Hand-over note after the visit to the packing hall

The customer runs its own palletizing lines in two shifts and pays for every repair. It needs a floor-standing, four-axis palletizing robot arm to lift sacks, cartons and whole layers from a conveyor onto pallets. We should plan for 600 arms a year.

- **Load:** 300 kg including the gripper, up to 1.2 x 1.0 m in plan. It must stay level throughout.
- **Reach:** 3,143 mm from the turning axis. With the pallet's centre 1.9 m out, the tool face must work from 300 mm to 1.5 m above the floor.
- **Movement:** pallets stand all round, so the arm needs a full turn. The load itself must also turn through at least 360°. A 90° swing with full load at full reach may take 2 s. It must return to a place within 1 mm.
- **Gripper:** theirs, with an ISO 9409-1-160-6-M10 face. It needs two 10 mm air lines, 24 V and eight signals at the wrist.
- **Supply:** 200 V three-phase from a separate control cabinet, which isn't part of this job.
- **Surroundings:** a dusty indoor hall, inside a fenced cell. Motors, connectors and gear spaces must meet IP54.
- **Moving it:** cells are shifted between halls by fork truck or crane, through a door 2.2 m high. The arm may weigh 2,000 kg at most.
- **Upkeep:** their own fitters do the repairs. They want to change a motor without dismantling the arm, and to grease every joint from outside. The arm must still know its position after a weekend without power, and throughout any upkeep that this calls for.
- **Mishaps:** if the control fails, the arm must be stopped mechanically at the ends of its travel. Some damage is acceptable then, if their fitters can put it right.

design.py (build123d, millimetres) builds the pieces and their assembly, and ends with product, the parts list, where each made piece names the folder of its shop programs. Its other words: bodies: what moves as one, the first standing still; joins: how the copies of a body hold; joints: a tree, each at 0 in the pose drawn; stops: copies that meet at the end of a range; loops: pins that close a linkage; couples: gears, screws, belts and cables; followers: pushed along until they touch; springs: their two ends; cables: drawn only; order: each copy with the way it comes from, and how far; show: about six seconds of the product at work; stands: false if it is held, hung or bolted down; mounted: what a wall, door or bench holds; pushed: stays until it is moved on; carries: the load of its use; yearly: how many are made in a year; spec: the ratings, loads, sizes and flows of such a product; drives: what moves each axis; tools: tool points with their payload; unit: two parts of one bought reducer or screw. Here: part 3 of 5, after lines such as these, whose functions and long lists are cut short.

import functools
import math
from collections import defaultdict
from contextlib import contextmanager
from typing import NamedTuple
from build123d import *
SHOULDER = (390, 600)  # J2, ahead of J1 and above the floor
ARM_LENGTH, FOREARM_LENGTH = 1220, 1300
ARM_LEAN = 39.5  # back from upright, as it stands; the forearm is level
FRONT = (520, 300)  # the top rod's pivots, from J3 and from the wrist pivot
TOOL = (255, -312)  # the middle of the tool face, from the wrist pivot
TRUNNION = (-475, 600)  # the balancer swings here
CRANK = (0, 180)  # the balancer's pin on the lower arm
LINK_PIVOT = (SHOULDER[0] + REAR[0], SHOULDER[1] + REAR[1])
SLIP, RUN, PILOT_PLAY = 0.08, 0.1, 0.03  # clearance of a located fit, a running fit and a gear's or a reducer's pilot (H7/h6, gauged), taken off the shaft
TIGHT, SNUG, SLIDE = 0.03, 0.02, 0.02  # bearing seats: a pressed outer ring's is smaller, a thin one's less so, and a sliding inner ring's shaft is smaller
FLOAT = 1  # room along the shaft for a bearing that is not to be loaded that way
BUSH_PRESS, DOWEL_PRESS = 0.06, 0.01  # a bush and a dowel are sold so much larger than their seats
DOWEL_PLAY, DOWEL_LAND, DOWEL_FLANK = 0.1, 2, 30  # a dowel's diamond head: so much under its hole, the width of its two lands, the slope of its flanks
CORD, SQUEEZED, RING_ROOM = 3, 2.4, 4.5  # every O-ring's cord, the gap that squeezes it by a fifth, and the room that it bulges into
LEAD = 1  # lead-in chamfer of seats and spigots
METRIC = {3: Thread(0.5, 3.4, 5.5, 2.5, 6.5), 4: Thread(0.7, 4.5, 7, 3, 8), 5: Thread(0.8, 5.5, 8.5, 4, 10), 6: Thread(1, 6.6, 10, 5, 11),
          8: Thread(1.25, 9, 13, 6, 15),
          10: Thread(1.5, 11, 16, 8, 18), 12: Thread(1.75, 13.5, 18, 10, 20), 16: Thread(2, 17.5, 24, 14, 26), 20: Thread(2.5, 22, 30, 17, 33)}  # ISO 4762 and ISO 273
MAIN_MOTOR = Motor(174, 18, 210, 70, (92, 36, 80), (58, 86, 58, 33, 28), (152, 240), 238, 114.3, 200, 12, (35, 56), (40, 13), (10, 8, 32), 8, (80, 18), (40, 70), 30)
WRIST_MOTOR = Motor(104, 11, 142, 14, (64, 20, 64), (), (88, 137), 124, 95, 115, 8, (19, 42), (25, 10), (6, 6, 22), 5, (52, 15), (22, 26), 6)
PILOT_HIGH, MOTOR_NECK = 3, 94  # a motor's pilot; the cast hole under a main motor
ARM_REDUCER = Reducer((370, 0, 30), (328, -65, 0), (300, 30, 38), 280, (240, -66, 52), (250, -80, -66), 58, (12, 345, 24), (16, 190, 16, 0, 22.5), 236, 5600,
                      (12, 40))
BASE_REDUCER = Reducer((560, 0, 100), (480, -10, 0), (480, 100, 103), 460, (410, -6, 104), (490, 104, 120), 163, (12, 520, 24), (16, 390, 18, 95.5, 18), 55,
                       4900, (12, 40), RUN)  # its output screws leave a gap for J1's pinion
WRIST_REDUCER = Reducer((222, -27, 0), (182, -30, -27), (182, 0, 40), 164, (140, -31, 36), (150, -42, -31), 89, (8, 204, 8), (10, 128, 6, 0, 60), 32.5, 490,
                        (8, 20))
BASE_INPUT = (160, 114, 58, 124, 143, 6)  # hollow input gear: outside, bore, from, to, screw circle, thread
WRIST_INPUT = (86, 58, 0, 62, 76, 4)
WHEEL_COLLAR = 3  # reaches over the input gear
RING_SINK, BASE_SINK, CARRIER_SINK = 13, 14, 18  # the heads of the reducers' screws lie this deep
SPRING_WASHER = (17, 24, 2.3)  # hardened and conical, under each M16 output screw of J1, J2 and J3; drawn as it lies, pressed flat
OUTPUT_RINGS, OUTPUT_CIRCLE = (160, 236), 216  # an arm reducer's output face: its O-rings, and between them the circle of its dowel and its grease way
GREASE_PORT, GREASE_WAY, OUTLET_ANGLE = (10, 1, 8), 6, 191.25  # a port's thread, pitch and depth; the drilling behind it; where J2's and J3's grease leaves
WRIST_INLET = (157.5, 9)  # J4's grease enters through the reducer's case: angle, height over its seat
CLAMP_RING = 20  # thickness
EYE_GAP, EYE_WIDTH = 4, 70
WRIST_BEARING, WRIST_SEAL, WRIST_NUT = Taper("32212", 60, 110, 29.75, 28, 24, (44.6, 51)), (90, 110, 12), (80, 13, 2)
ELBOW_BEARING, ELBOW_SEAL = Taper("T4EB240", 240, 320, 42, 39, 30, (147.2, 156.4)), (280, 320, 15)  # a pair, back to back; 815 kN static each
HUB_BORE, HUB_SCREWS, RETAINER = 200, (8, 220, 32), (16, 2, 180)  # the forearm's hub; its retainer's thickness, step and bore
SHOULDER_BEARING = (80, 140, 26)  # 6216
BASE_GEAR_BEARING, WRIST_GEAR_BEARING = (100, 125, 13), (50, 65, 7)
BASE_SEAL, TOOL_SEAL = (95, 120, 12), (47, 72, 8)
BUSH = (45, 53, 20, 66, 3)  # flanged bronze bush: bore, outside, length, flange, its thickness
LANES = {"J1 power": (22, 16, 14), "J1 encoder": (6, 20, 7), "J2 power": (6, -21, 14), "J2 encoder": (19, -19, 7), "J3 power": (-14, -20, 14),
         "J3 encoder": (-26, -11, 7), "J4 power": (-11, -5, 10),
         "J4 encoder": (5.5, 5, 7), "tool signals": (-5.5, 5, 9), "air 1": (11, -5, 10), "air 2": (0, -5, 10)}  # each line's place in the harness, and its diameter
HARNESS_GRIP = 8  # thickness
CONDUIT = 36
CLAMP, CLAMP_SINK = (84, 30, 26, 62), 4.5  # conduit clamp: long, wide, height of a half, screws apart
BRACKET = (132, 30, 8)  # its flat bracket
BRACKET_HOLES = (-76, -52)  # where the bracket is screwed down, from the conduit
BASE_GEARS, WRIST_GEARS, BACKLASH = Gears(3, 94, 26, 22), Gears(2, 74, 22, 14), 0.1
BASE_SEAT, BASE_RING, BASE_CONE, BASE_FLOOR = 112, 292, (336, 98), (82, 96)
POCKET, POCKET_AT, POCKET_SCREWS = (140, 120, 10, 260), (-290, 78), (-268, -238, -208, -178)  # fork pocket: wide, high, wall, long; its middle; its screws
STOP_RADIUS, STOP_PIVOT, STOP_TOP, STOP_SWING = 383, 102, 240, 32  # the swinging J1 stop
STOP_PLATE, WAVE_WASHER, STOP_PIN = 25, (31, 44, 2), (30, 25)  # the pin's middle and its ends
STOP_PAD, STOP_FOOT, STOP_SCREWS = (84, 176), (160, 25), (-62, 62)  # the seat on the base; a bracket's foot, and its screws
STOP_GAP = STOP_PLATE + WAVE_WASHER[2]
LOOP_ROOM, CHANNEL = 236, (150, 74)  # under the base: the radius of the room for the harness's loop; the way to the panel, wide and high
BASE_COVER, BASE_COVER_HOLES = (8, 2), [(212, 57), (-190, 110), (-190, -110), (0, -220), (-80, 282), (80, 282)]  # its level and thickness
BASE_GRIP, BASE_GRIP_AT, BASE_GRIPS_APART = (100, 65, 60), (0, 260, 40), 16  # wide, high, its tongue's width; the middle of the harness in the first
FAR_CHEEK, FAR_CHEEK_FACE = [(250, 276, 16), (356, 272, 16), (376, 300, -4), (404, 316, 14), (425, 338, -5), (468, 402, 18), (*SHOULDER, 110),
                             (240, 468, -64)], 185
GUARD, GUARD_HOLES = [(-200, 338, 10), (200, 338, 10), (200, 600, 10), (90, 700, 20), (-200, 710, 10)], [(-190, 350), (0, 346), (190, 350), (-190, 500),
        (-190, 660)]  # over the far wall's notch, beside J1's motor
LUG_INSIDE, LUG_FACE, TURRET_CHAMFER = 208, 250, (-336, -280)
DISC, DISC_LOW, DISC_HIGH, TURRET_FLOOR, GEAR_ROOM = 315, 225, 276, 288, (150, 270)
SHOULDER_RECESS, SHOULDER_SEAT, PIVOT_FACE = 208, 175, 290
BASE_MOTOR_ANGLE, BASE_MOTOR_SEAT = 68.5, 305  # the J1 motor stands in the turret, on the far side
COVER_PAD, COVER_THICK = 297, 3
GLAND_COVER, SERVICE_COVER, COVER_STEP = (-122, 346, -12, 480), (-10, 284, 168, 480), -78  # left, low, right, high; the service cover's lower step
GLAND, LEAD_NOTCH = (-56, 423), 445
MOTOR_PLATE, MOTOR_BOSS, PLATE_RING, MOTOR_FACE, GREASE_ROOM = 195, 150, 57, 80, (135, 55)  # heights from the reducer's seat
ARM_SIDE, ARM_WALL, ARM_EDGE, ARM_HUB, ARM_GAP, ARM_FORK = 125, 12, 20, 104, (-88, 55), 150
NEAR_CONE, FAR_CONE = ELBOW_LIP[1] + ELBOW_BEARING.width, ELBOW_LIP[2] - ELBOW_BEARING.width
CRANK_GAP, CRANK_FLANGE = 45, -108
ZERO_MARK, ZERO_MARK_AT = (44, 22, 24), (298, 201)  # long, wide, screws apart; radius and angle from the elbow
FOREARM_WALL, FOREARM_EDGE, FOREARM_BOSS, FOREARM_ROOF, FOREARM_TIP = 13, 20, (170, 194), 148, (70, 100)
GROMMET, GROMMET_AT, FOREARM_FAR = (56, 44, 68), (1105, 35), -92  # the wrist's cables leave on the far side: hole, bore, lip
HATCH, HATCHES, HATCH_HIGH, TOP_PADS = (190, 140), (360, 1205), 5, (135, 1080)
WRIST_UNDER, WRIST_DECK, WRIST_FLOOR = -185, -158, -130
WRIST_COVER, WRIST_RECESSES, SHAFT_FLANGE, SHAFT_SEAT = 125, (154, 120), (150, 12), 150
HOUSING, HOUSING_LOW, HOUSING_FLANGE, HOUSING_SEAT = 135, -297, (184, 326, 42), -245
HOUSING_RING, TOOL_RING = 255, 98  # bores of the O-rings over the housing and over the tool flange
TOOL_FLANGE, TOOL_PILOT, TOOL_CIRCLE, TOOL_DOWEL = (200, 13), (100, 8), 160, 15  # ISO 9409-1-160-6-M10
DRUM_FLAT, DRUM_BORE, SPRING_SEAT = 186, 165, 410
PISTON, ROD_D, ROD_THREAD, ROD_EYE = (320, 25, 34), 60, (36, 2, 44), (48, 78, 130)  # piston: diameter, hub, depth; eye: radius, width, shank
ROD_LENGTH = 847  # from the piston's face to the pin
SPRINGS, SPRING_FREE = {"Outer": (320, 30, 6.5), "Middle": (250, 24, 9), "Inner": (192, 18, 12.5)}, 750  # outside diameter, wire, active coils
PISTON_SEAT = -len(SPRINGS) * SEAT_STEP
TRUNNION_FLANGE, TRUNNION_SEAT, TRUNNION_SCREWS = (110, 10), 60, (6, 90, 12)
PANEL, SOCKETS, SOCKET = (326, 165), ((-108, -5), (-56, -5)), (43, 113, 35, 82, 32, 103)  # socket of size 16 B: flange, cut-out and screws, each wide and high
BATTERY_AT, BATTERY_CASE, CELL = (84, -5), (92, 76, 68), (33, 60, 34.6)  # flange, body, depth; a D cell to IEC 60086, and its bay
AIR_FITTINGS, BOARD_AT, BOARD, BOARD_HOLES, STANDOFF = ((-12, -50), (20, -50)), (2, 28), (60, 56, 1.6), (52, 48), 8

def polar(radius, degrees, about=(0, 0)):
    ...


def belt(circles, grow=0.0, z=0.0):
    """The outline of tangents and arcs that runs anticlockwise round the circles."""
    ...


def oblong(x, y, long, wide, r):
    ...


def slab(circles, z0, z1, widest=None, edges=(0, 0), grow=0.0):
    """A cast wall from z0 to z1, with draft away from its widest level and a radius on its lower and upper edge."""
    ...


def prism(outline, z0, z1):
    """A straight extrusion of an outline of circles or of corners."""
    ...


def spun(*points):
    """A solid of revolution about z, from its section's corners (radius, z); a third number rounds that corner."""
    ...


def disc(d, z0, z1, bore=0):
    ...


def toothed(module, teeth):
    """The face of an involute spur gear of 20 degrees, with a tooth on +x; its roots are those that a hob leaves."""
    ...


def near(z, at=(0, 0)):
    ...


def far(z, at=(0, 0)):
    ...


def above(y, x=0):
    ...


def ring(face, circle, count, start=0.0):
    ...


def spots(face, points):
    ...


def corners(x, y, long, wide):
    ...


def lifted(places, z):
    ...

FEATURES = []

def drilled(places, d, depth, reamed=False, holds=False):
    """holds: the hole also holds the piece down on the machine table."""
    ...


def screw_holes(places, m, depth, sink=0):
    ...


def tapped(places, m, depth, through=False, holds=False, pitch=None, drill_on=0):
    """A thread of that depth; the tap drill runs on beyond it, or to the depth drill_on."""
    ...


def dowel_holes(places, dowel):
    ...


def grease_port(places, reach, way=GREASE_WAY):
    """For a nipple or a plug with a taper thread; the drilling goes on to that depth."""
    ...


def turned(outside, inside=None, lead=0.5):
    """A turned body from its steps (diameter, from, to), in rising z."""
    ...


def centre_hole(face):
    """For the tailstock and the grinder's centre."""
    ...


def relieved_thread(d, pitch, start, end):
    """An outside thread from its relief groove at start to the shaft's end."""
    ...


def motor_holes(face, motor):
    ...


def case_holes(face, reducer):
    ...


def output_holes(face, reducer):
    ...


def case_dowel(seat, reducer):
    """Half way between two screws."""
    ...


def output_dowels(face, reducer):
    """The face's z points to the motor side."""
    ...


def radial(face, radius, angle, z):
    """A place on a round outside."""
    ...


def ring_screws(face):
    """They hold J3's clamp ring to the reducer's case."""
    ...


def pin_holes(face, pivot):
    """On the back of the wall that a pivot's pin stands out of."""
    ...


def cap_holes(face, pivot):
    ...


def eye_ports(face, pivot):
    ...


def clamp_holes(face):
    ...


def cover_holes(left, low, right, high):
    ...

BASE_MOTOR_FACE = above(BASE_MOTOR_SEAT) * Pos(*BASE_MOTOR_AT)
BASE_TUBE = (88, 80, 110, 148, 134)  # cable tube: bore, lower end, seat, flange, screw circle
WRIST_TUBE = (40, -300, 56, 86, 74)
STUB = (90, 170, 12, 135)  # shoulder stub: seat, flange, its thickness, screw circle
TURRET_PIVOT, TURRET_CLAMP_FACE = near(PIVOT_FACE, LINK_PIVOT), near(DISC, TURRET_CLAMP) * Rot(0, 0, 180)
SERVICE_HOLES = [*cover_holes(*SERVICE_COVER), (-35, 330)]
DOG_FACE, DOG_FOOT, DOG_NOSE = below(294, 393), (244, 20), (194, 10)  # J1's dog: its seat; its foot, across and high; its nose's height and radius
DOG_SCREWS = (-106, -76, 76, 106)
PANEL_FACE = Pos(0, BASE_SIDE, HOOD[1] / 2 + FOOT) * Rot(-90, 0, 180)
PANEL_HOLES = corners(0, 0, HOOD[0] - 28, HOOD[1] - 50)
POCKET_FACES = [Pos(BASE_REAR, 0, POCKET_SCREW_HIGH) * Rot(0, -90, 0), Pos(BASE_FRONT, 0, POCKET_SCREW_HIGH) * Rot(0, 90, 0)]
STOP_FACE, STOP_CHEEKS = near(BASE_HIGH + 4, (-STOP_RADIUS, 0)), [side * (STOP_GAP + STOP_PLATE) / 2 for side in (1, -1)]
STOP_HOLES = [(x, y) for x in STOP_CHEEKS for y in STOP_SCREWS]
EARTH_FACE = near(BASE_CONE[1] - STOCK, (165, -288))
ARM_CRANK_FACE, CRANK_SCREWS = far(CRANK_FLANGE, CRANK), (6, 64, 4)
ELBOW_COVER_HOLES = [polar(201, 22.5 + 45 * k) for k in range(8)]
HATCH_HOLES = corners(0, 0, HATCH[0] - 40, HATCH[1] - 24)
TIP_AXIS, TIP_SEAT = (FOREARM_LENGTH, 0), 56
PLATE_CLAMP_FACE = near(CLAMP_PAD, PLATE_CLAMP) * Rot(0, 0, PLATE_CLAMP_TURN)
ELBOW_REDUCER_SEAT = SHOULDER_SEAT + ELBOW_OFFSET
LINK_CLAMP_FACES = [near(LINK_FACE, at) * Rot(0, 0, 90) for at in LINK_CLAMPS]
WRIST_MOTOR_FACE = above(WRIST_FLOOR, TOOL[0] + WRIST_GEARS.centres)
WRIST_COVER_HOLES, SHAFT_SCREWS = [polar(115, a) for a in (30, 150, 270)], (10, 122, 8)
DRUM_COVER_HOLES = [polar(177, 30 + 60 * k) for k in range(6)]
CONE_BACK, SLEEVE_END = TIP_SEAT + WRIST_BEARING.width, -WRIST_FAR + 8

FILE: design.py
def make_wrist_sleeve():
    """Carries the far ear, and passes the nut's load to the bearing.."""
    with BuildPart() as sleeve:
        turned([(WRIST_SEAL[0] - SLIP, CONE_BACK, SLEEVE_END)], [(WRIST_BEARING.bore + SLIP, CONE_BACK, SLEEVE_END)], lead=LEAD)
    return sleeve.part


def make_elbow_collar():
    """Backs the near cone, and gives its seal a steel track.."""
    with BuildPart() as collar:
        turned([(ELBOW_SEAL[0] - SLIP, 0, FOREARM_FAR - NEAR_CONE)], [(ELBOW_BEARING.bore + SLIP, 0, FOREARM_FAR - NEAR_CONE)], lead=LEAD)
    return collar.part


def make_elbow_retainer():
    """Clamps the far cone, and is its seal's track."""
    thick, step, inside = RETAINER
    with BuildPart() as retainer:
        turned([(ELBOW_BEARING.bore - SLIP, -step, 0), (ELBOW_SEAL[0] - SLIP, 0, thick)], [(inside, -step, thick)], lead=LEAD)
        screw_holes(ring(near(thick), *HUB_SCREWS[1:]), HUB_SCREWS[0], thick + step + 1, HUB_SCREWS[0])
    return retainer.part


STUB_SHOULDER = ARM_SIDE - 2 - FAR_CHEEK_FACE + FLOAT


def make_shoulder_stub():
    """Carries the lower arm's far lug. Its seat is freer than the reducer's pilots, so it finds the bearing's centre before it is screwed down.."""
    seat, flange, thick, circle = STUB
    tip = STUB_SHOULDER - SHOULDER_BEARING[2] - 2 * FLOAT
    with BuildPart() as stub:
        turned([(SHOULDER_BEARING[0] - SLIDE, tip, STUB_SHOULDER), (seat - SLIP, STUB_SHOULDER, 0), (flange, 0, thick)], lead=LEAD)
        screw_holes(ring(near(thick), circle, 6), 12, thick + 1)
    return stub.part


def greased_journal(head, middle):
    """A nipple in the pin's head feeds a cross hole in the middle of its journal."""
    grease_port([near(head)], head - middle + 2, 9)
    drilled([radial(Location(), BUSH[0] / 2, 90, middle)], 4, BUSH[0] / 2)


def make_crank_pin():
    with BuildPart() as pin:
        turned([(BUSH[0] - SLIP, CRANK_FLANGE - 100, 0), (80, 0, 8)], lead=LEAD)
        centre_hole(far(CRANK_FLANGE - 100))
        screw_holes(ring(near(8), *CRANK_SCREWS[1:]), CRANK_SCREWS[0], 9)
        greased_journal(8, CRANK_FLANGE)
    return pin.part


def make_trunnion_pin():
    (flange, thick), shoulder = TRUNNION_FLANGE, DRUM_FLAT + BUSH[4] + 0.3 - LUG_FACE
    with BuildPart() as pin:
        turned([(BUSH[0] - RUN, DRUM_FLAT - BUSH[2] - LUG_FACE, shoulder), (TRUNNION_SEAT - SLIP, shoulder, 0), (flange, 0, thick)], lead=LEAD)
        screw_holes(ring(near(thick), *TRUNNION_SCREWS[1:]), TRUNNION_SCREWS[0], thick + 1, 3)
        greased_journal(thick, DRUM_FLAT - BUSH[2] / 2 - LUG_FACE)
    return pin.part


def make_balancer_rod():
    """z = 0 is the piston's face.."""
    (thread, pitch, long), shoulder = ROD_THREAD, ROD_LENGTH - ROD_EYE[2]
    with BuildPart() as rod:
        turned([(40 - SLIP, 1 - PISTON[1], 0), (ROD_D - RUN, 0, shoulder), (thread, shoulder, shoulder + long)], lead=LEAD)
        relieved_thread(thread, pitch, shoulder, shoulder + long)
        tapped([far(1 - PISTON[1])], 20, 32)
    return rod.part


def cable_tube(sizes, seal, bearing, wheel_low, floor, screw, count, start):
    """It slides through the centre gear's bearings, and stops short of them with its shoulder."""
    (inside, low, seat, flange, circle), shoulder = sizes, wheel_low + 2 * bearing[2] + FLOAT
    with BuildPart() as tube:
        turned([(seal[0] - SLIP, low, wheel_low - 2), (bearing[0] - SLIDE, wheel_low - 2, shoulder), (seat - PILOT_PLAY, shoulder, floor),
                (flange, floor, floor + screw)], [(inside, low, floor + screw)], lead=LEAD)
        screw_holes(ring(near(floor + screw), circle, count, start), screw, screw + 1)
    return tube.part


BASE_WHEEL_LOW, WRIST_WHEEL_LOW = BASE_SEAT + BASE_INPUT[3], HOUSING_SEAT + WRIST_INPUT[3]


def make_base_tube():
    """Guards the cables in J1, and is the centre gear's axle.."""
    return cable_tube(BASE_TUBE, BASE_SEAL, BASE_GEAR_BEARING, BASE_WHEEL_LOW, TURRET_FLOOR, 6, 4, 22.5)


def make_wrist_tube():
    return cable_tube(WRIST_TUBE, TOOL_SEAL, WRIST_GEAR_BEARING, WRIST_WHEEL_LOW, WRIST_FLOOR, 5, 3, 180)


def hobbed(module, teeth, z0, z1):
    FEATURES.append(dict(kind="hob", module=module, teeth=teeth, z0=z0, z1=z1))
    add(disc(module * (teeth + 4), z0, z1) - Solid.extrude(toothed(module, teeth).moved(Pos(0, 0, z0 - 1)), (0, 0, z1 - z0 + 2)), mode=Mode.SUBTRACT)


def centre_gear(gears, bearing, hollow, sink):
    """Its collar is centred on the reducer's input gear."""
    seat, (hub, _, _, _, circle, screw) = 2 * bearing[2], hollow
    with BuildPart() as gear:
        turned([(hub + 10, -WHEEL_COLLAR, 0), (gears.module * (gears.wheel + 2), 0, gears.face), (hub + 4, gears.face, seat + 3)],
               [(hub, -WHEEL_COLLAR, 0), (bearing[1] - SNUG, 0, seat), (bearing[1] - 6, seat, seat + 3)])
        screw_holes(ring(near(seat + 3), circle, 6), screw, seat + 4, sink)
        hobbed(gears.module, gears.wheel, 0, gears.face)
    return gear.part


def make_base_wheel():
    return centre_gear(BASE_GEARS, BASE_GEAR_BEARING, BASE_INPUT, 6.5)


def make_wrist_wheel():
    return centre_gear(WRIST_GEARS, WRIST_GEAR_BEARING, WRIST_INPUT, 0)


def keyway(motor, z0, z1):
    """A hub's keyway to DIN 6885, on +x."""
    width, reach = motor.key[0], motor.shaft[0] / 2 + 0.4 * motor.key[1] + 0.3
    FEATURES.append(dict(kind="keyway", w=width, to=reach, z0=z0, z1=z1))
    add(prism([(0, -width / 2), (reach, -width / 2), (reach, width / 2), (0, width / 2)], z0, z1), mode=Mode.SUBTRACT)


def pinion(gears, motor, low, hub, recess):
    """z = 0 is the motor's flange face.."""
    teeth, collar, clamp = low + gears.face + 3, -motor.collar[1], -motor.shaft[1] - 0.5
    with BuildPart() as gear:
        turned([(gears.module * (gears.pinion + 2), low, teeth), (hub, teeth, collar)], [(recess, low, clamp), (motor.shaft[0], clamp, collar)])
        keyway(motor, clamp - 1, collar)
        hobbed(gears.module, gears.pinion, low, teeth)
    return gear.part


def make_base_pinion():
    return pinion(BASE_GEARS, MAIN_MOTOR, BASE_WHEEL_LOW - 1 - BASE_MOTOR_SEAT, 56, 48)


def make_wrist_pinion():
    return pinion(WRIST_GEARS, WRIST_MOTOR, WRIST_WHEEL_LOW - 1 - WRIST_FLOOR, 34, 28)


TOOL_HEIGHT = HOUSING_SEAT + WRIST_REDUCER.output[1] - TOOL[1]


def make_tool_flange():
    """z = 0 is the tool face, to ISO 9409-1-160-6-M10."""
    (outside, thick), (pilot, deep), seat = TOOL_FLANGE, TOOL_PILOT, TOOL_HEIGHT
    with BuildPart() as flange:
        turned([(outside - PILOT_PLAY, 0, thick), (184, thick, seat + 4)],
               [(pilot, 0, deep), (56, deep, seat - TOOL_SEAL[2]), (TOOL_SEAL[1], seat - TOOL_SEAL[2], seat),
                (WRIST_REDUCER.output[0], seat, seat + 4)], lead=LEAD)
        screw_holes(output_holes(far(0), WRIST_REDUCER), 10, seat + 1, 11)
        tapped(ring(far(0), TOOL_CIRCLE, 6, TOOL_DOWEL + 30), 10, 16)
        drilled([far(0) * Pos(*polar(TOOL_CIRCLE / 2, TOOL_DOWEL))], 10, 14, reamed=True)
        dowel_holes(output_dowels(near(seat), WRIST_REDUCER), WRIST_REDUCER.dowel)
    return flange.part


# ================================================================ pieces cut from sheet and plate
def cut_from_sheet(sketch, thick):
    FEATURES.append(dict(kind="sheet", face=sketch.faces()[0], thick=thick))
    extrude(sketch, thick)


def cover(outline, holes, thick=COVER_THICK, openings=(), slots=()):
    """A flat cover with holes for M6 screws; openings are (x, y, diameter), slots (x, y, long, wide)."""
    with BuildSketch() as shape:
        Circle(outline) if isinstance(outline, int) else add(Face(belt(outline)))
        with Locations(*holes):
            Circle(METRIC[6].clearance / 2, mode=Mode.SUBTRACT)
        for x, y, d in openings:
            with Locations((x, y)):
                Circle(d / 2, mode=Mode.SUBTRACT)
        for x, y, long, wide in slots:
            with Locations((x, y)):
                Rectangle(long, wide, mode=Mode.SUBTRACT)
    with BuildPart() as plate:
        cut_from_sheet(shape.sketch, thick)
    return plate.part


def make_gland_cover():
    left, low, right, high = GLAND_COVER
    return cover(oblong((left + right) / 2, (low + high) / 2, right - left, high - low, 5), cover_holes(*GLAND_COVER), openings=[(*GLAND, 40.5)])


def make_service_cover():
    (left, low, right, high), step = SERVICE_COVER, GLAND_COVER[1] - 2
    return cover([(COVER_STEP + 5, low + 5, 5), (right - 5, low + 5, 5), (right - 5, high - 5, 5), (left + 5, high - 5, 5), (left - 3, step + 3, -3),
                  (COVER_STEP + 5, step - 5, 5)], SERVICE_HOLES)


def make_motor_guard():
    """Keeps hands from the balancer's rod; it comes off to reach the plugs of J1's motor."""
    return cover(GUARD, GUARD_HOLES)

def make_forearm_hatch():
    return cover(oblong(0, 0, HATCH[0] - 8, HATCH[1] - 4, 8), HATCH_HOLES)


def make_wrist_cover():
    return cover(WRIST_COVER, WRIST_COVER_HOLES, 4)


def make_elbow_cover():
    return cover(209, ELBOW_COVER_HOLES)


def make_drum_cover():
    return cover(185, DRUM_COVER_HOLES)


def make_connector_panel():
    with BuildSketch() as shape:
        RectangleRounded(*PANEL, 8)
        with Locations(*PANEL_HOLES):
            Circle(METRIC[6].clearance / 2, mode=Mode.SUBTRACT)
        with Locations(*SOCKETS):
            RectangleRounded(*SOCKET[2:4], 2, mode=Mode.SUBTRACT)
        with Locations(BATTERY_AT):
            RectangleRounded(BATTERY_CASE[1] + 1, BATTERY_CASE[1] + 1, 3, mode=Mode.SUBTRACT)
        with Locations(*AIR_FITTINGS):
            Circle(10.25, mode=Mode.SUBTRACT)
    with BuildPart() as panel:
        cut_from_sheet(shape.sketch, 4)
        tapped(spots(near(4), SOCKET_HOLES + BATTERY_HOLES), 4, 4, through=True)
        tapped(spots(near(4), corners(*BOARD_AT, *BOARD_HOLES)), 3, 4, through=True)
    return panel.part


SOCKET_HOLES = [p for at in SOCKETS for p in corners(*at, *SOCKET[4:])]
BATTERY_HOLES = corners(*BATTERY_AT, BATTERY_CASE[0] - 7, BATTERY_CASE[0] - 7)


def make_clamp_bracket():
    long, wide, thick = BRACKET
    with BuildSketch() as shape:
        with Locations(((CLAMP[0] - long) / 2, 0)):
            RectangleRounded(long, wide, 8)
        with Locations(*[(x, 0) for x in BRACKET_HOLES]):
            Circle(METRIC[8].clearance / 2, mode=Mode.SUBTRACT)
    with BuildPart() as bracket:
        cut_from_sheet(shape.sketch, thick)
        tapped(clamp_holes(near(thick)), 6, thick, through=True)
    return bracket.part


def make_clamp_ring():
    """Takes the 24 screws that clamp J3's reducer to the triangular plate."""
    with BuildSketch() as shape:
        Circle(ARM_REDUCER.flange[0] / 2)
        Circle(ARM_REDUCER.body[0] / 2 + 0.4, mode=Mode.SUBTRACT)
    with BuildPart() as clamp:
        cut_from_sheet(shape.sketch, CLAMP_RING)
        tapped(case_holes(near(CLAMP_RING), ARM_REDUCER), 12, CLAMP_RING, through=True)
        screw_holes(ring_screws(near(CLAMP_RING)), 6, CLAMP_RING + 1)
    return clamp.part


def make_stop_dog():
    """Hangs under the turret's nose, and meets the stop lever at either end of J1's turn. Its steep flanks throw the lever over, even when that leans
    toward it."""
    wide, foot = DOG_FOOT
    side = [(wide / 2 - 2, 2, 2), (wide / 2 - 2, foot - 2, 2), (56, foot + 4, -4), (20, 82, 10)]
    with BuildSketch() as shape:
        add(Face(belt([*side, (0, DOG_FACE.position.Y - DOG_NOSE[0], DOG_NOSE[1]), *[(-x, y, r) for x, y, r in side[::-1]]])))
    with BuildPart() as dog:
        cut_from_sheet(shape.sketch, STOP_PLATE)
        screw_holes(spots(above(foot) * Pos(0, -STOP_PLATE / 2), [(x, 0) for x in DOG_SCREWS]), 16, foot + 1)
    return dog.part


STOP_HEIGHT = STOP_PIVOT - STOP_FACE.position.Z


def make_stop_bracket():
    """One stands on either side of the lever.."""
    wide, foot = STOP_FOOT
    side = [(wide / 2 - 2, 2, 2), (wide / 2 - 2, foot - 2, 2), (42, foot + 8, -8)]
    with BuildSketch() as shape:
        add(Face(belt([*side, (0, STOP_HEIGHT, 32), *[(-x, y, r) for x, y, r in side[::-1]]])))
    with BuildPart() as bracket:
        cut_from_sheet(shape.sketch, STOP_PLATE)
        screw_holes(spots(above(foot) * Pos(0, -STOP_PLATE / 2), [(x, 0) for x in STOP_SCREWS]), 16, foot + 1)
        drilled([near(STOP_PLATE, (0, STOP_HEIGHT))], STOP_PIN[1], STOP_PLATE + 1, reamed=True)
    return bracket.part


def make_stop_lever():
    """Swings aside so that J1 makes a full turn; a heel then lands on the base."""
    reach, heel, tip, swing = 70, 10, 13, math.radians(STOP_SWING)
    rise = (reach * math.sin(swing) + heel - STOP_HEIGHT) / math.cos(swing)
    side = [(reach, rise, heel), (62, 62, -30)]
    with BuildSketch() as shape:
        add(Face(belt([(0, 0, 32), *side, (0, STOP_TOP - STOP_PIVOT - tip, tip), *[(-x, y, r) for x, y, r in side[::-1]]])))
    with BuildPart() as lever:
        cut_from_sheet(shape.sketch, STOP_PLATE)
        drilled([near(STOP_PLATE)], STOP_PIN[0], STOP_PLATE + 1, reamed=True)
    return lever.part


def make_stop_pin():
    """Its shoulders are caught between the two brackets.."""
    (middle, end), gap = STOP_PIN, STOP_GAP / 2 - 0.1
    with BuildPart() as pin:
        turned([(end - SLIP, -gap - STOP_PLATE, -gap), (middle - RUN, -gap, gap), (end - SLIP, gap, gap + STOP_PLATE)], lead=LEAD)
    return pin.part


def make_harness_grip():
    """Larger than J1's tube, in whose top it closes on the lines."""
    with BuildSketch() as shape:
        Circle(BASE_TUBE[0] / 2 + 1)
        for x, y, d in LANES.values():
            with Locations((x, y)):
                Circle(d / 2, mode=Mode.SUBTRACT)
    with BuildPart() as grip:
        cut_from_sheet(shape.sketch, HARNESS_GRIP)
    return grip.part


def make_base_grip():
    """Two stand in slots of the cover, which squeezes them against the base."""
    wide, high, tongue = BASE_GRIP
    with BuildSketch() as shape:
        with Locations((0, BASE_GRIP_AT[2] - sum(BASE_COVER) - high / 2)):
            RectangleRounded(wide, high, 4)
        with Locations((0, BASE_GRIP_AT[2] - sum(BASE_COVER))):
            Rectangle(tongue, 2 * BASE_COVER[1])
        for x, y, d in LANES.values():
            with Locations((x, y)):
                Circle(d / 2, mode=Mode.SUBTRACT)
    with BuildPart() as grip:
        cut_from_sheet(shape.sketch, HARNESS_GRIP)
    return grip.part


def make_base_cover():
    """The harness's loop lies on it.."""
    slots = [(0, BASE_GRIP_AT[1] - back - HARNESS_GRIP / 2, BASE_GRIP[2] + 0.2, HARNESS_GRIP + 0.2) for back in (0, BASE_GRIPS_APART)]
    return cover([(0, 0, LOOP_ROOM - 2), (84, 286, 10), (-84, 286, 10)], BASE_COVER_HOLES, BASE_COVER[1], slots=slots)


def make_zero_mark():
    """Its notch points to a dot on the triangular plate's rim when the lower arm stands upright."""
    long, wide, screws = ZERO_MARK
    with BuildSketch() as shape:
        RectangleRounded(long, wide, 2)
        with Locations((-long / 2, 0)):
            Rectangle(4, 4, rotation=45, mode=Mode.SUBTRACT)
        with GridLocations(screws, 0, 2, 1):
            Circle(METRIC[4].clearance / 2, mode=Mode.SUBTRACT)
    with BuildPart() as mark:
        cut_from_sheet(shape.sketch, COVER_THICK)
    return mark.part


def make_battery_board():
    """Passes the cells' 6 V to the four encoders, and bridges 20 minutes for a change of cells.."""
    with BuildPart() as board:
        with BuildSketch():
            Rectangle(*BOARD[:2])
            with GridLocations(*BOARD_HOLES, 2, 2):
                Circle(1.6, mode=Mode.SUBTRACT)
        extrude(amount=BOARD[2])
    return board.part


# ================================================================ springs
# They are wound left, right and left, so that their coils can't catch; their ends are ground, and they are shot-peened and preset.
ARM_ANGLE = 90 + ARM_LEAN
CRANK_AT = polar(CRANK[1], ARM_ANGLE + 90, SHOULDER)
PISTON_AT = math.dist(TRUNNION, CRANK_AT) - ROD_LENGTH
SPRING_FITTED = SPRING_SEAT - PISTON_AT - PISTON_SEAT


def make_spring(name):
    outside, wire, _ = SPRINGS[name]
    with BuildPart() as spring:
        add(disc(outside, 0, SPRING_FITTED, outside - 2 * wire))
    return spring.part


def make_outer_spring():
    return make_spring("Outer")


def make_middle_spring():
    return make_spring("Middle")


def make_inner_spring():
    return make_spring("Inner")


# ================================================================ bought: servo motors
def octagon(across, z0, z1, edge=0, top=None):
    """top: its width at z1, if it tapers."""
    low, high = [[(*polar((wide / 2 - 5) / math.cos(math.pi / 8), 22.5 + 45 * k), 5) for k in range(8)] for wide in (across, top or across)]
    body = prism(low, z0, z1) if low == high else Solid.make_loft([belt(low, 0, z0), belt(high, 0, z1)], ruled=True)
    return body.fillet(edge, body.faces().sort_by(Axis.Z)[-1].edges()) if edge else body


def motor_rooms(motor):
    """The bore, and the levels of the stator's ends, the rear bearing and the brake."""
    stator_end = motor.inside[0]
    return motor.square - 14, motor.flange + 12, stator_end, stator_end + 4, stator_end + motor.bearing[1] + 8


def power_socket(motor):
    return Pos(motor.square / 2, 0, motor.socket) * Rot(0, 90, 0)


def socket_shell(motor):
    return disc(motor.plug[0] - 8, -2, 12).moved(power_socket(motor))


def encoder_socket(motor):
    return Pos(motor.encoder[0] / 2, 0, motor.body + motor.cover + motor.encoder[1] / 2) * Rot(0, 90, 0)


def make_motor_housing(motor):
    room, stator, stator_end, _, brake = motor_rooms(motor)
    seat, shaft = motor.bearing[0], motor.collar[0] / 2 + 1
    with BuildPart() as housing:
        add([prism(oblong(0, 0, motor.square, motor.square, motor.screw), 0, motor.flange), octagon(motor.square - 1, motor.flange, motor.body),
             disc(motor.pilot - PILOT_PLAY, -PILOT_HIGH, 0)])
        if motor.socket < motor.body:
            add(socket_shell(motor))
        add(spun((0, -PILOT_HIGH), (shaft, -PILOT_HIGH), (shaft, 4), (seat / 2, 4), (seat / 2, stator), (room / 2, stator), (room / 2, stator_end),
                 (seat / 2, stator_end), (seat / 2, brake), (room / 2, brake), (room / 2, motor.body), (0, motor.body)), mode=Mode.SUBTRACT)
        with PolarLocations(motor.circle / 2, 4, 45):
            Cylinder(METRIC[motor.screw].clearance / 2, 2 * motor.flange, mode=Mode.SUBTRACT)
            with Locations((0, 0, motor.flange)):
                Cylinder(METRIC[motor.screw].counterbore / 2 + 0.5, motor.body, align=(Align.CENTER, Align.CENTER, Align.MIN), mode=Mode.SUBTRACT)
    return housing.part


def make_motor_stator(motor):
    room, low, high, _, _ = motor_rooms(motor)
    bore, end = 0.29 * room + 0.5, 0.14 * (high - low)
    with BuildPart() as stator:
        add(spun((bore + 4, low + 2, 3), (room / 2 - 6, low + 2, 3), (room / 2 - 6, low + end), (room / 2, low + end), (room / 2, high - end),
                 (room / 2 - 6, high - end), (room / 2 - 6, high - 2, 3), (bore + 4, high - 2, 3),
                 (bore + 4, high - end), (bore, high - end), (bore, low + end), (bore + 4, low + end)))
    return stator.part


def key_place(motor):
    return Pos(motor.shaft[0] / 2 - 0.6 * motor.key[1], 0, -(motor.shaft[1] + motor.collar[1]) / 2) * Rot(0, 90, 0)


def make_key(motor):
    wide, high, long = motor.key
    with BuildPart() as key:
        with BuildSketch():
            SlotOverall(long, wide)
        extrude(amount=high)
    return key.part


def make_motor_rotor(motor):
    room, low, high, _, _ = motor_rooms(motor)
    (shaft, long), (collar, neck), end = motor.shaft, motor.collar, 0.14 * (high - low)
    key = make_key(motor).moved(key_place(motor))
    with BuildPart() as rotor:
        add([disc(shaft, -long, -neck), disc(collar, -neck, motor.inside[1] + 1), disc(0.58 * room, low + end, high - end),
             disc(10, motor.inside[1] + 1, motor.body + motor.cover + 8)])
        add([key, disc(motor.end_screw, -long, -long + 3 * motor.end_screw)], mode=Mode.SUBTRACT)
    return rotor.part


def make_motor_bearing(motor):
    with BuildPart() as bearing:
        add(disc(motor.bearing[0], 0, motor.bearing[1], motor.collar[0] + 0.04))
    return bearing.part


def make_motor_brake(motor):
    (room, _, _, _, low), high = motor_rooms(motor), motor.inside[1]
    with BuildPart() as brake:
        add([disc(room, low, high - 11, motor.collar[0] + 8), disc(room - 24, high - 11, high, motor.collar[0] + 0.2)])
    return brake.part


def make_motor_end_cover(motor):
    """A main motor's is a deep cap, which houses the end of the brake and carries the power socket on a pad."""
    top = motor.body + motor.cover
    with BuildPart() as end:
        add(octagon(motor.square - 1, motor.body, top, 5))
        if motor.socket > motor.body:
            add([prism(oblong(0, 0, motor.plug[0] + 12, motor.plug[0] + 26, 5), -4, 3.5).moved(power_socket(motor)), socket_shell(motor)])
        add([disc(motor_rooms(motor)[0], motor.body, top - 7), disc(14, motor.body, top)], mode=Mode.SUBTRACT)
        add([disc(METRIC[motor.screw].counterbore + 1, 0, motor.cover).moved(p) for p in motor_holes(near(motor.body), motor)], mode=Mode.SUBTRACT)
    return end.part


def make_encoder(motor):
    """Its foot is screwed to the end cover; on a main motor the foot runs on to the rim, and carries a hood that guards the plug."""
    (across, high, top), low, foot = motor.encoder, motor.body + motor.cover, 6
    with BuildPart() as encoder:
        add([octagon(across, low, low + high, 4, top), prism(oblong(0, 0, across - 4, across - 4, across / 12), low, low + foot),
             disc(12, -6, 8).moved(encoder_socket(motor))])
        if motor.hood:
            inner, outer, wide, tall, tunnel = motor.hood
            add([prism(oblong(outer / 2, 0, outer, wide, 4), low, low + foot),
                 slab(oblong((inner + outer) / 2, 0, outer - inner, wide, 4), low + foot, low + tall, edges=(0, 3))])
            add(prism(oblong(0, 0, ENCODER_PLUG[0] + 4, tunnel, 4), inner - across / 2 - 1, outer).moved(encoder_socket(motor)), mode=Mode.SUBTRACT)
        add([make_screw(round(across / 24), 4).moved(p) for p in ring(near(low + foot), 1.16 * across, 4, 45)])
        add(disc(10.2, low, low + 10), mode=Mode.SUBTRACT)
    return encoder.part


def make_plug(d, out, socket, deep):
    """An angled plug with a screw ring; its lead leaves along +x."""
    with BuildPart() as plug:
        add([disc(d, 0.5, 0.35 * out), disc(0.85 * d, 0.35 * out, out), disc(0.84 * d, 0, 1.1 * d).moved(Pos(0, 0, out) * Rot(0, 90, 0))])
        with Locations((0, 0, out)):
            Sphere(0.44 * d)
        add(disc(socket, 0, deep), mode=Mode.SUBTRACT)
    return plug.part


ENCODER_PLUG = (17, 52)


# ================================================================ bought: reducers and bearings
def dowel_cutters(places, dowel):
    return [disc(dowel[0], -dowel[1] / 2 - 2, dowel[1] / 2 + 2).moved(place) for place in places]


def make_reducer_case(reducer, sink=0):
    m = METRIC[reducer.case_screws[0]]
    with BuildPart() as case:
        add([disc(d - reducer.play * (d < reducer.flange[0]), z0, z1, reducer.bore) for d, z0, z1 in (reducer.flange, reducer.body, reducer.pilot)])
        with Locations((0, 0, reducer.flange[2])):
            with PolarLocations(reducer.case_screws[1] / 2, reducer.case_screws[2]):
                CounterBoreHole(m.clearance / 2, m.counterbore / 2, sink) if sink else Hole(m.clearance / 2)
        add(dowel_cutters(case_dowel(Location(), reducer), reducer.dowel), mode=Mode.SUBTRACT)
        if reducer is ARM_REDUCER:
            add(dowel_cutters(case_dowel(near(reducer.flange[2]), reducer), reducer.dowel), mode=Mode.SUBTRACT)
            add([disc(6, 0, 14).moved(p) for p in ring_screws(Location())], mode=Mode.SUBTRACT)
        if reducer is WRIST_REDUCER:
            add([disc(GREASE_WAY, -12, 1).moved(radial(Location(), reducer.pilot[0] / 2, *WRIST_INLET)),
                 disc(reducer.pilot[0] + 1, 0, RING_ROOM, reducer.pilot[0] - 2 * SQUEEZED)], mode=Mode.SUBTRACT)
    return case.part


def main_bearing_levels(reducer):
    """The width of the two angular-contact bearings, and where they stand."""
    low, high = reducer.body[1] + 2, reducer.pilot[2] - 5
    wide = round((high - low) / 4)
    return wide, (low, high - wide)


def make_reducer_bearing(reducer):
    with BuildPart() as bearing:
        add(disc(reducer.bore, 0, main_bearing_levels(reducer)[0], reducer.carrier[0] + 0.06))
    return bearing.part


def make_reducer_carrier(reducer):
    """The output carrier with its cycloid discs, as one."""
    wide, (low, high) = main_bearing_levels(reducer)
    m, circle, count, _, _ = reducer.output_screws
    face = near(reducer.output[2 if reducer is BASE_REDUCER else 1])
    with BuildPart() as carrier:
        add([disc(*reducer.carrier), disc(reducer.output[0] - reducer.play, *reducer.output[1:]), disc(reducer.bore - 2, low + wide + 0.1, high - 0.1)])
        if reducer is ARM_REDUCER:
            add([disc(reducer.centre, -24, reducer.carrier[2]), disc(GREASE_WAY, 0, 140).moved(face * Pos(*polar(OUTPUT_CIRCLE / 2, OUTLET_ANGLE)))],
                mode=Mode.SUBTRACT)
            with Locations((0, 0, reducer.carrier[2])):
                with PolarLocations(circle / 2, count):
                    CounterBoreHole(METRIC[m].clearance / 2, METRIC[m].counterbore / 2, CARRIER_SINK)
        else:
            add([disc(reducer.centre, -100, 200), *[disc(m, -2.2 * m, 0).moved(p) for p in carrier_threads(reducer)]], mode=Mode.SUBTRACT)
        add(dowel_cutters(output_dowels(face, reducer), reducer.dowel), mode=Mode.SUBTRACT)
        for inside in {ARM_REDUCER: OUTPUT_RINGS, WRIST_REDUCER: [TOOL_RING]}.get(reducer, ()):
            add(disc(inside + 2 * CORD, 0, SQUEEZED, inside + 2 * (CORD - RING_ROOM)).moved(face), mode=Mode.SUBTRACT)
    return carrier.part


def carrier_threads(reducer):
    return output_holes(near(reducer.output[2]) if reducer is BASE_REDUCER else far(reducer.output[1]), reducer)


def make_input_gear():
    """The reducer's sun gear, bored for the motor's shaft; z = 0 is the motor's flange face."""
    (shaft, long), neck = MAIN_MOTOR.shaft, MAIN_MOTOR.collar[1]
    with BuildPart() as gear:
        add([disc(ARM_REDUCER.centre - 3, -70, -neck), disc(42, -100, -70)])
        add([disc(shaft, -long - 1, 0), disc(METRIC[8].clearance, -100, 0), disc(METRIC[8].counterbore, -100, -long - 12)], mode=Mode.SUBTRACT)
        keyway(MAIN_MOTOR, -long - 1, 0)
    return gear.part


def make_hollow_input(sizes):
    outside, inside, low, high, circle, m = sizes
    with BuildPart() as gear:
        add(disc(outside - PILOT_PLAY, low, high, inside))
        add([disc(m, -3 * m, 0).moved(p) for p in ring(near(high), circle, 6)], mode=Mode.SUBTRACT)
    return gear.part


def make_cup(bearing):
    with BuildPart() as cup:
        add(spun((bearing.track[0], 0), (bearing.od / 2, 0, 1), (bearing.od / 2, bearing.cup), (bearing.track[1], bearing.cup)))
    return cup.part


def make_cone(bearing):
    """The inner ring, with its rollers as one band."""
    (small, large), low = bearing.track, bearing.width - bearing.cone + 0.5
    rib, slope = (bearing.bore / 2 + large) / 2, (large - small) / bearing.cup
    with BuildPart() as cone:
        add(spun((bearing.bore / 2, low), (small + slope * low - 0.04, low), (large - 0.04, bearing.cup), (rib, bearing.cup + 1.5), (rib, bearing.width),
                 (bearing.bore / 2, bearing.width, 1)))
    return cone.part


def make_ball_ring(sizes, outer):
    """One ring of a ball bearing; the balls are a ridge on the inner one."""
    inside, outside, wide = sizes
    pitch, ball = (inside + outside) / 2, 0.27 * (outside - inside)
    with BuildPart() as race:
        seat, land = (outside / 2, pitch / 2 + 0.3 * ball) if outer else (inside / 2, pitch / 2 - 0.3 * ball)
        add(spun((land, 0), (seat, 0, 0.6), (seat, wide, 0.6), (land, wide)))
        with Locations((0, 0, wide / 2)):
            Torus(pitch / 2, ball / 2 + 0.03 * outer, mode=Mode.SUBTRACT if outer else Mode.ADD)
    return race.part


def make_seal(sizes):
    """A rotary shaft seal; its open side faces +z."""
    shaft, outside, wide = sizes[0] / 2, sizes[1] / 2, sizes[2]
    with BuildPart() as seal:
        add(spun((shaft + 1.5, 0), (outside, 0, 0.8), (outside, wide), (outside - 2, wide), (outside - 2, 2), (shaft + 3.5, 2), (shaft + 3.5, wide - 0.5),
                 (shaft + 1.5, wide - 0.5), (shaft, 0.7 * wide)))
    return seal.part


def make_o_ring(inside):
    with BuildPart() as o_ring:
        Torus((inside + CORD) / 2, CORD / 2)
    return o_ring.part


def make_bush(sizes):
    """z = 0 is the back of its flange."""
    inside, outside, long, flange, thick = sizes
    with BuildPart() as bush:
        add([disc(outside + BUSH_PRESS, -long, 0, inside), disc(flange, 0, thick, inside)])
    return bush.part


# ================================================================ bought: fasteners and fittings
@functools.cache
def make_screw(m, length):
    thread = METRIC[m]
    with BuildPart() as screw:
        add(spun((0, -length), (m / 2 - 0.06 * m, -length), (m / 2, 0.06 * m - length), (m / 2, 0), (thread.head / 2, 0), (thread.head / 2, 0.9 * m),
                 (thread.head / 2 - 0.1 * m, m), (0, m)))
        with BuildSketch(Plane.XY.offset(m)):
            RegularPolygon(thread.key / 2, 6, major_radius=False)
        extrude(amount=-0.55 * m, mode=Mode.SUBTRACT)
    return screw.part


def make_washer(inside, outside, thick):
    with BuildPart() as washer:
        add(disc(outside, 0, thick, inside))
    return washer.part


def make_dowel(d, length):
    """A diamond pin: a round shank below z = 0, and a head that bears along y only. The pilot beside it centres the joint, and it only clocks it."""
    shank, head, end, lead = (d + DOWEL_PRESS) / 2, (d - DOWEL_PLAY) / 2, length / 2, 0.1 * d
    slope = math.tan(math.radians(DOWEL_FLANK))
    tip = math.sqrt(head ** 2 - (DOWEL_LAND / 2) ** 2) + DOWEL_LAND / 2 / slope
    with BuildPart() as dowel:
        add(spun((0, -end), (shank - lead, -end), (shank, lead - end), (shank, 0), (head, 0), (head, end - lead), (head - lead, end), (0, end)))
        with BuildSketch():
            Circle(d)
            Polygon((tip * slope, 0), (0, tip), (-tip * slope, 0), (0, -tip), align=None, mode=Mode.SUBTRACT)
        extrude(amount=end, mode=Mode.SUBTRACT)
    return dowel.part


def make_locknut(thread, outside, wide):
    with BuildPart() as nut:
        add(disc(outside, 0, wide, thread))
        with PolarLocations(outside / 2, 4):
            Box(5, 6, 3 * wide, mode=Mode.SUBTRACT)
    return nut.part


def make_hexagon(across, high, bore=0, stud=(0, 0), top=(0, 0)):
    """A nut, plug, standoff or fitting: a hexagon on z = 0, with a stud below it and a round end above it (diameter, length)."""
    with BuildPart() as fitting:
        with BuildSketch():
            RegularPolygon(across / 2, 6, major_radius=False)
        extrude(amount=high)
        for d, z0, z1 in ((stud[0], -stud[1], 0), (top[0], high, high + top[1])):
            if d:
                add(disc(d, z0, z1))
        if bore:
            add(disc(bore, -stud[1], high + top[1]), mode=Mode.SUBTRACT)
    return fitting.part


def make_standoff():
    with BuildPart() as standoff:
        add(make_hexagon(5.5, STANDOFF, stud=(3, 4)))
        add(disc(3, STANDOFF - 6, STANDOFF), mode=Mode.SUBTRACT)
    return standoff.part


def make_buffer(sizes):
    d, high, thread, stud = sizes
    with BuildPart() as buffer:
        add([spun((0, 0), (d / 2, 0), (d / 2, high, 4), (0, high)), disc(thread, -stud, 0)])
    return buffer.part


def make_clamp_half():
    long, wide, high, _ = CLAMP
    with BuildPart() as half:
        with BuildSketch(Plane.XZ):
            Polygon((-long / 2, 0), (long / 2, 0), (long / 2, high), (-long / 2, high), align=None)
            with Locations((0, high)):
                Circle(CONDUIT / 2 + 0.2, mode=Mode.SUBTRACT)
        extrude(amount=wide / 2, both=True)
        fillet(half.edges().filter_by(Axis.Z), 8)
        add([disc(d, 0, z).moved(p) for p in clamp_holes(Location()) for d, z in ((METRIC[6].clearance, high), (METRIC[6].counterbore, CLAMP_SINK))],
            mode=Mode.SUBTRACT)
    return half.part


GLAND_OUT = (34, 52)  # the elbow's outlet: above the cover, and from its neck


def make_conduit_elbow():
    """Its outlet points to +y."""
    outlet = Pos(0, 0, GLAND_OUT[0]) * Rot(-90, 0, 0)
    with BuildPart() as elbow:
        add([disc(40, -12, 0), spun((0, 0), (33, 0), (33, 12), (30, 14), (30, 62, 18), (0, 62)), disc(48, 0, GLAND_OUT[1]).moved(outlet)])
        add([disc(32, -12, 50), disc(CONDUIT + 1, 0, GLAND_OUT[1]).moved(outlet)], mode=Mode.SUBTRACT)
    return elbow.part


def make_grommet():
    hole, inside, lip = GROMMET
    with BuildPart() as grommet:
        add([disc(lip, 0, 3, inside), disc(hole, -FOREARM_WALL, 0, inside), disc(lip - 6, -FOREARM_WALL - 3, -FOREARM_WALL, inside)])
    return grommet.part


def make_panel_socket():
    with BuildPart() as socket:
        add([prism(oblong(0, 0, *SOCKET[:2], 4), 0, 4), prism(oblong(0, 0, SOCKET[2] + 4, SOCKET[3] + 3, 4), 4, 26),
             prism(oblong(0, 0, SOCKET[2] - 1, SOCKET[3] - 1, 2), -12, 0)])
        add([prism(oblong(0, 0, SOCKET[2] - 2, SOCKET[3] - 3, 2), 10, 26),
             *[disc(METRIC[4].clearance, 0, 4).moved(Pos(*p)) for p in corners(0, 0, *SOCKET[4:])]], mode=Mode.SUBTRACT)
    return socket.part


CELLS = corners(0, 0, CELL[2] + 1.4, CELL[2] + 1.4)


def make_battery_case():
    flange, body, deep = BATTERY_CASE
    with BuildPart() as case:
        add([prism(oblong(0, 0, flange, flange, 3), 0, 3), prism(oblong(0, 0, body, body, 3), 9 - deep, 9)])
        add([disc(CELL[2], 12 - deep, 9).moved(Pos(*p)) for p in CELLS], mode=Mode.SUBTRACT)
        add([disc(METRIC[4].clearance, 0, 3).moved(Pos(*p)) for p in corners(0, 0, flange - 7, flange - 7)] + [disc(4, -3, 9)], mode=Mode.SUBTRACT)
    return case.part


def make_battery_lid():
    with BuildPart() as lid:
        add([prism(oblong(0, 0, BATTERY_CASE[1], BATTERY_CASE[1], 3), 9, 13), *[disc(12, 12 - BATTERY_CASE[2] + CELL[1], 9).moved(Pos(*p)) for p in CELLS]])
        add(disc(METRIC[4].clearance, 0, 13), mode=Mode.SUBTRACT)
    return lid.part


def make_cell():
    with BuildPart() as cell:
        add([disc(CELL[0], 0, CELL[1] - 1.5), disc(9, CELL[1] - 1.5, CELL[1])])
    return cell.part


# ================================================================ frames, in the pose in which the robot stands
SIDE = Rot(90, 0, 0)
ARM = SIDE * Pos(*SHOULDER) * Rot(0, 0, ARM_ANGLE)
LINK = SIDE * Pos(*LINK_PIVOT) * Rot(0, 0, ARM_ANGLE)
ELBOW = SIDE * Pos(*polar(ARM_LENGTH, ARM_ANGLE, SHOULDER))
TOP_ROD, WRIST = ELBOW * Pos(*FRONT), ELBOW * Pos(*TIP_AXIS)
DRUM_ANGLE = math.degrees(math.atan2(CRANK_AT[1] - TRUNNION[1], CRANK_AT[0] - TRUNNION[0]))
DRUM = SIDE * Pos(*TRUNNION) * Rot(0, 0, DRUM_ANGLE) * Rot(0, 90, 0)
PISTON_FACE, EYE = DRUM * near(PISTON_AT), SIDE * Pos(*CRANK_AT) * Rot(0, 0, DRUM_ANGLE)
J1_SEAT, J2_SEAT, J3_SEAT, J4_SEAT = near(BASE_SEAT), SIDE * near(SHOULDER_SEAT,
        SHOULDER), ELBOW * near(ELBOW_REDUCER_SEAT), WRIST * above(HOUSING_SEAT, TOOL[0])
J1_MOTOR, J2_MOTOR, J3_MOTOR, J4_MOTOR = SIDE * BASE_MOTOR_FACE, J2_SEAT * near(MOTOR_FACE) * Rot(0, 0, -90), J3_SEAT * near(MOTOR_FACE) * Rot(0, 0,
        180), WRIST * WRIST_MOTOR_FACE * Rot(0, 0, 180)
TOOL_FACE = WRIST * above(TOOL[1], TOOL[0])
STOP = STOP_FACE * Location(Plane((0, 0, 0), (0, -1, 0), (-1, 0, 0)))
STOP_AXLE = STOP * near(0, (0, STOP_HEIGHT))
OUTLET = SIDE * near(COVER_PAD + COVER_THICK, GLAND) * Rot(0, 0, 18)
CLAMP_SEATS = [("turret", SIDE * TURRET_CLAMP_FACE * near(BRACKET[2])), *[("rear link", LINK * face * near(BRACKET[2])) for face in LINK_CLAMP_FACES],
               ("plate", ELBOW * PLATE_CLAMP_FACE)]
UP, DOWN, NEAR, FAR = (0, 0, 1), (0, 0, -1), (0, -1, 0), (0, 1, 0)


def xyz(place, point=(0, 0, 0)):
    return [round(v, 3) + 0.0 for v in (place * Pos(*point)).position]


def toward(place, way=UP):
    return [round(v, 6) + 0.0 for v in (place * Pos(*way)).position - place.position]


# ================================================================ assembly: each call fits copies to a body, in the order in which the robot is put together
# Screws are of class 12.9; they and the balancer's rod go in with thread locker.
# Covers and the connector panel are bedded in sealant, which is not drawn
PLACES, BODIES, JOINS, ORDER, SCREWS, O_RINGS = defaultdict(list), defaultdict(list), [], [], set(), set()
BENCHES = [ORDER]


def copies(name, body, places):
    places = places if isinstance(places, list) else [places]
    names = [f"{name}-{len(PLACES[name]) + k + 1}" for k in range(len(places))]
    PLACES[name] += places
    BODIES[body] += names
    return names


def step(names, way, travel, then=None):
    """then: a second move, where the first does not get the piece clear."""
    move = {"path": [[v * travel for v in way], list(then)]} if then else {"from": list(way), "travel": travel}
    BENCHES[-1].append({"put": names, **move} if BENCHES[-1] else {"put": names})
    return names

def fit(name, body, places, travel, way=UP, then=None):
    """It comes from the side to which its own z points, or from another of its own ways."""
    return step(copies(name, body, places), toward(places[0] if isinstance(places, list) else places, way), travel, then)


def screw_in(m, length, body, places, then=None, past=0):
    """past: how far it comes along something, before it meets its hole."""
    SCREWS.add((m, length))
    return fit(f"Screw M{m}x{length}", body, places, length + 5 + past, then=then)


def fit_o_ring(inside, body, floor, room=SQUEEZED):
    """It is laid on the floor of its seat."""
    O_RINGS.add(inside)
    return fit(f"O-ring {inside}x{CORD}", body, floor * near(room / 2), 60)


def fit_dowels(dowel, body, places, seat):
    """Each is driven half way into the seat's hole under its place, with its lands square to the line from the pilot."""
    press(fit("Dowel {}x{}".format(*dowel), body, places, dowel[1]), seat)


def press(part, seat):
    JOINS.extend([name, seat, "press"] for name in part)


@contextmanager
def aside(name, way, travel):
    """What is fitted inside this block is put together on a bench, and goes on as one."""
    BENCHES.append([])
    yield
    steps = BENCHES.pop()
    BENCHES[-1].append({"group": name, "steps": steps})
    step([f"@{name}"], way, travel)


def plug_places(motor, face, turn):
    return face * power_socket(motor) * near(4) * Rot(0, 0, turn[0]), face * encoder_socket(motor) * near(2) * Rot(0, 0, turn[1])


def fit_motor(axis, size, motor, face, body, turn, gear):
    """A motor with its key and its gear; turn brings a gap of the pinion to the wheel's tooth."""
    rotor, shaft, (_, _, _, rear, _) = f"{axis} rotor", face * Rot(0, 0, turn), motor_rooms(motor)
    end = shaft * far(-motor.shaft[1] - 0.5)
    fit_o_ring(int(motor.pilot) - 2 * CORD, body, face * near(-PILOT_HIGH - SQUEEZED))
    with aside(f"{axis} motor", toward(face), 160):
        fixed = [name for part in ("housing", "stator", "brake", "end cover", "encoder") for name in copies(f"{size} motor {part}", body, face)]
        step(fixed + copies(f"{size} motor bearing", body, [face * near(4), face * near(rear)]) + copies(f"{size} motor rotor", rotor, shaft), UP, 0)
        fit(f"{size} motor key", rotor, shaft * key_place(motor), 30)
        fit(gear, rotor, shaft, 80, DOWN)
        if gear == "Input gear":
            screw_in(8, 30, rotor, end * near(11.5))
        else:
            fit(f"{size} pinion washer", rotor, end, 40)
            screw_in(motor.end_screw, {8: 20, 5: 12}[motor.end_screw], rotor, end * near(PINION_WASHERS[size][2]))
    screw_in(motor.screw, {12: 30, 8: 25}[motor.screw], body, motor_holes(face * near(motor.flange), motor), past=motor.body * (motor is WRIST_MOTOR))


def fit_reducer(name, reducer, seat, case, carrier, carrier_frame, way, extra=()):
    bearings = [seat * near(z) for z in main_bearing_levels(reducer)[1]]
    step(copies(f"{name} case", case, seat) + copies(f"{name} bearing", case, bearings) + copies(f"{name} carrier", carrier,
            carrier_frame) + list(extra), way, 200)


def fit_arm_reducer(seat, case, carrier, turning):
    """With the O-rings of its output face; turning is the seat as it turns with the carrier."""
    fit_reducer("Arm reducer", ARM_REDUCER, seat, case, carrier, turning, NEAR)
    for inside in OUTPUT_RINGS:
        fit_o_ring(inside, carrier, turning * far(ARM_REDUCER.output[1] + SQUEEZED))


def bolt_arm_reducer(seat, carrier, case, length):
    """Its output screws, and the O-ring on its pilot; seat turns with the carrier."""
    heads = output_holes(seat * near(ARM_REDUCER.carrier[2] - CARRIER_SINK), ARM_REDUCER)
    fit("Spring washer", carrier, heads, 25)
    screw_in(16, length, carrier, lifted(heads, SPRING_WASHER[2]))
    fit_o_ring(ARM_REDUCER.pilot[0] - 2 * CORD, case, seat * near(ARM_REDUCER.pilot[2]))


def fit_ball_bearing(name, outer, inner, place, travel, way=UP):
    return step(copies(f"{name} outer ring", outer, place) + copies(f"{name} inner ring", inner, place), toward(place, way), travel)


def fit_taper_bearing(name, housing, shaft, place, way):
    return step(copies(f"{name} cup", housing, place) + copies(f"{name} cone", shaft, place), way, 90)


def fit_centre_gear(size, bearing, hollow, axis, carrier, frame, screw_seat, length):
    gear = f"{axis} centre gear"
    with aside(gear, toward(frame), 60):
        fit(f"{size} wheel", gear, frame, 0)
        for z in (bearing[2], 0):
            press(fit_ball_bearing(f"{size} wheel bearing", gear, carrier, frame * near(z), 50, DOWN)[:1], f"{size} wheel-1")
    screw_in(hollow[5], length, gear, ring(frame * near(screw_seat), hollow[4], 6))


def fill_eye(size, pivot, face, link, wall):
    """The seal and the two bearings of a link's eye."""
    width, way = pivot.bearing.width, toward(face)
    press(fit(f"{size} seal", link, face * near(EYE_GAP), 30, DOWN), BODIES[link][0])
    fit_taper_bearing(f"{size} bearing", link, wall, face * far(pivot.stack[0] + width), way)
    fit(f"{size} spacer", link, face, 70)
    fit_taper_bearing(f"{size} bearing", link, wall, face * near(pivot.stack[1] - width), way)


def fit_pin(size, pivot, face, wall, grip, length):
    fit(f"{size} pin", wall, face, 150, DOWN)
    screw_in(pivot.flange_screws[0], length, wall, lifted(pin_holes(face, pivot), grip))


def close_eye(size, pivot, face, link, wall, grip, length):
    fit(f"{size} locknut", wall, face * near(pivot.stack[1]), 30)
    fit(f"{size} cap", link, face, 40)
    screw_in(pivot.cap_screws[0], length, link, lifted(cap_holes(face, pivot), grip))
    fit_grease_ports(link, *eye_ports(face, pivot))


def fit_cover(name, body, face, holes, thick=COVER_THICK, length=12):
    fit(name, body, face, 40)
    screw_in(6, length, body, spots(face * near(thick), holes))


def fit_grease_ports(body, inlet, *outlets):
    """The grease goes in at the nipple, and leaves by a plug beyond the gears or bearings."""
    fit("Grease nipple", body, inlet, 12)
    for outlet in outlets:
        fit("Drain plug", body, outlet, 12)


PINION_WASHERS = {"Main": (9, 44, 4), "Wrist": (5.5, 26, 3)}

# ---------------------------------------------------------------- base, connector panel and J1 stop
fit("Base", "base", Location(), 0)
press(fit("Base seal", "base", near(BASE_FLOOR[1] - BASE_SEAL[2]), 60), "Base-1")
with aside("connector panel", FAR, 120):
    panel = PANEL_FACE * near(4)
    fit("Connector panel", "base", PANEL_FACE, 0)
    fit("Panel socket", "base", spots(panel, SOCKETS), 40)
    screw_in(4, 8, "base", spots(panel * near(4), SOCKET_HOLES))
    fit("Battery case", "base", panel * Pos(*BATTERY_AT), 80)
    screw_in(4, 8, "base", spots(panel * near(3), BATTERY_HOLES))
    fit("Cell", "base", spots(panel * near(12 - BATTERY_CASE[2], BATTERY_AT), CELLS), 80)
    fit("Battery lid", "base", panel * Pos(*BATTERY_AT), 30)
    screw_in(4, 12, "base", panel * near(13, BATTERY_AT))
    fit("Air bulkhead", "base", spots(panel, AIR_FITTINGS), 40)
    fit("Bulkhead nut", "base", spots(PANEL_FACE * far(0), [(x, -y) for x, y in AIR_FITTINGS]), 30)
    BOARD_FACE = PANEL_FACE * far(-STANDOFF, BOARD_AT)
    fit("Standoff", "base", spots(BOARD_FACE * near(-STANDOFF), corners(0, 0, *BOARD_HOLES)), 20)
    fit("Battery board", "base", BOARD_FACE, 30)
    screw_in(3, 6, "base", spots(BOARD_FACE * near(BOARD[2]), corners(0, 0, *BOARD_HOLES)))
screw_in(6, 12, "base", spots(panel, PANEL_HOLES))
GRIP = Location(Plane(BASE_GRIP_AT, (-1, 0, 0), NEAR))
with aside("base cover", DOWN, 90):
    fit("Base cover", "base", near(BASE_COVER[0]), 0)
    fit("Base grip", "base", [GRIP, GRIP * near(BASE_GRIPS_APART)], 20, (0, -1, 0))
screw_in(6, 12, "base", [far(BASE_COVER[0], at) for at in BASE_COVER_HOLES])
fit("Washer M12", "base", EARTH_FACE, 20)
screw_in(12, 20, "base", EARTH_FACE * near(2.5))
for face in POCKET_FACES:
    out = toward(face)[0]
    for side in (1, -1):  # the far pockets are turned round
        fit("Fork pocket", "base", Pos(face.position.X + out * POCKET[0] / 2, side * POCKET_AT[0], POCKET_AT[1]) * Rot(0, 0, 90 - 90 * side), 60,
            (side * out, 0, 0))
        for y in POCKET_SCREWS[::-1]:
            screw_in(12, 35, "base", face * near(POCKET[2], (0, side * y)), then=(0, -side * (POCKET[3] + 20), 0))
with aside("J1 stop", UP, 60):
    fit("Stop bracket", "base", STOP * near(-STOP_GAP / 2 - STOP_PLATE), 0)
    fit("Stop pin", "base", STOP_AXLE, 40)
    fit("Wave washer", "base", STOP_AXLE * near(-STOP_GAP / 2), 60)
    fit("Stop lever", "stop lever", STOP_AXLE * near(STOP_GAP / 2 - STOP_PLATE), 60)
    fit("Stop bracket", "base", STOP * near(STOP_GAP / 2), 40)
screw_in(16, 55, "base", spots(STOP_FACE * near(STOP_FOOT[1]), STOP_HOLES))

# ---------------------------------------------------------------- J1
J1_WHEEL = Rot(0, 0, BASE_MOTOR_ANGLE)
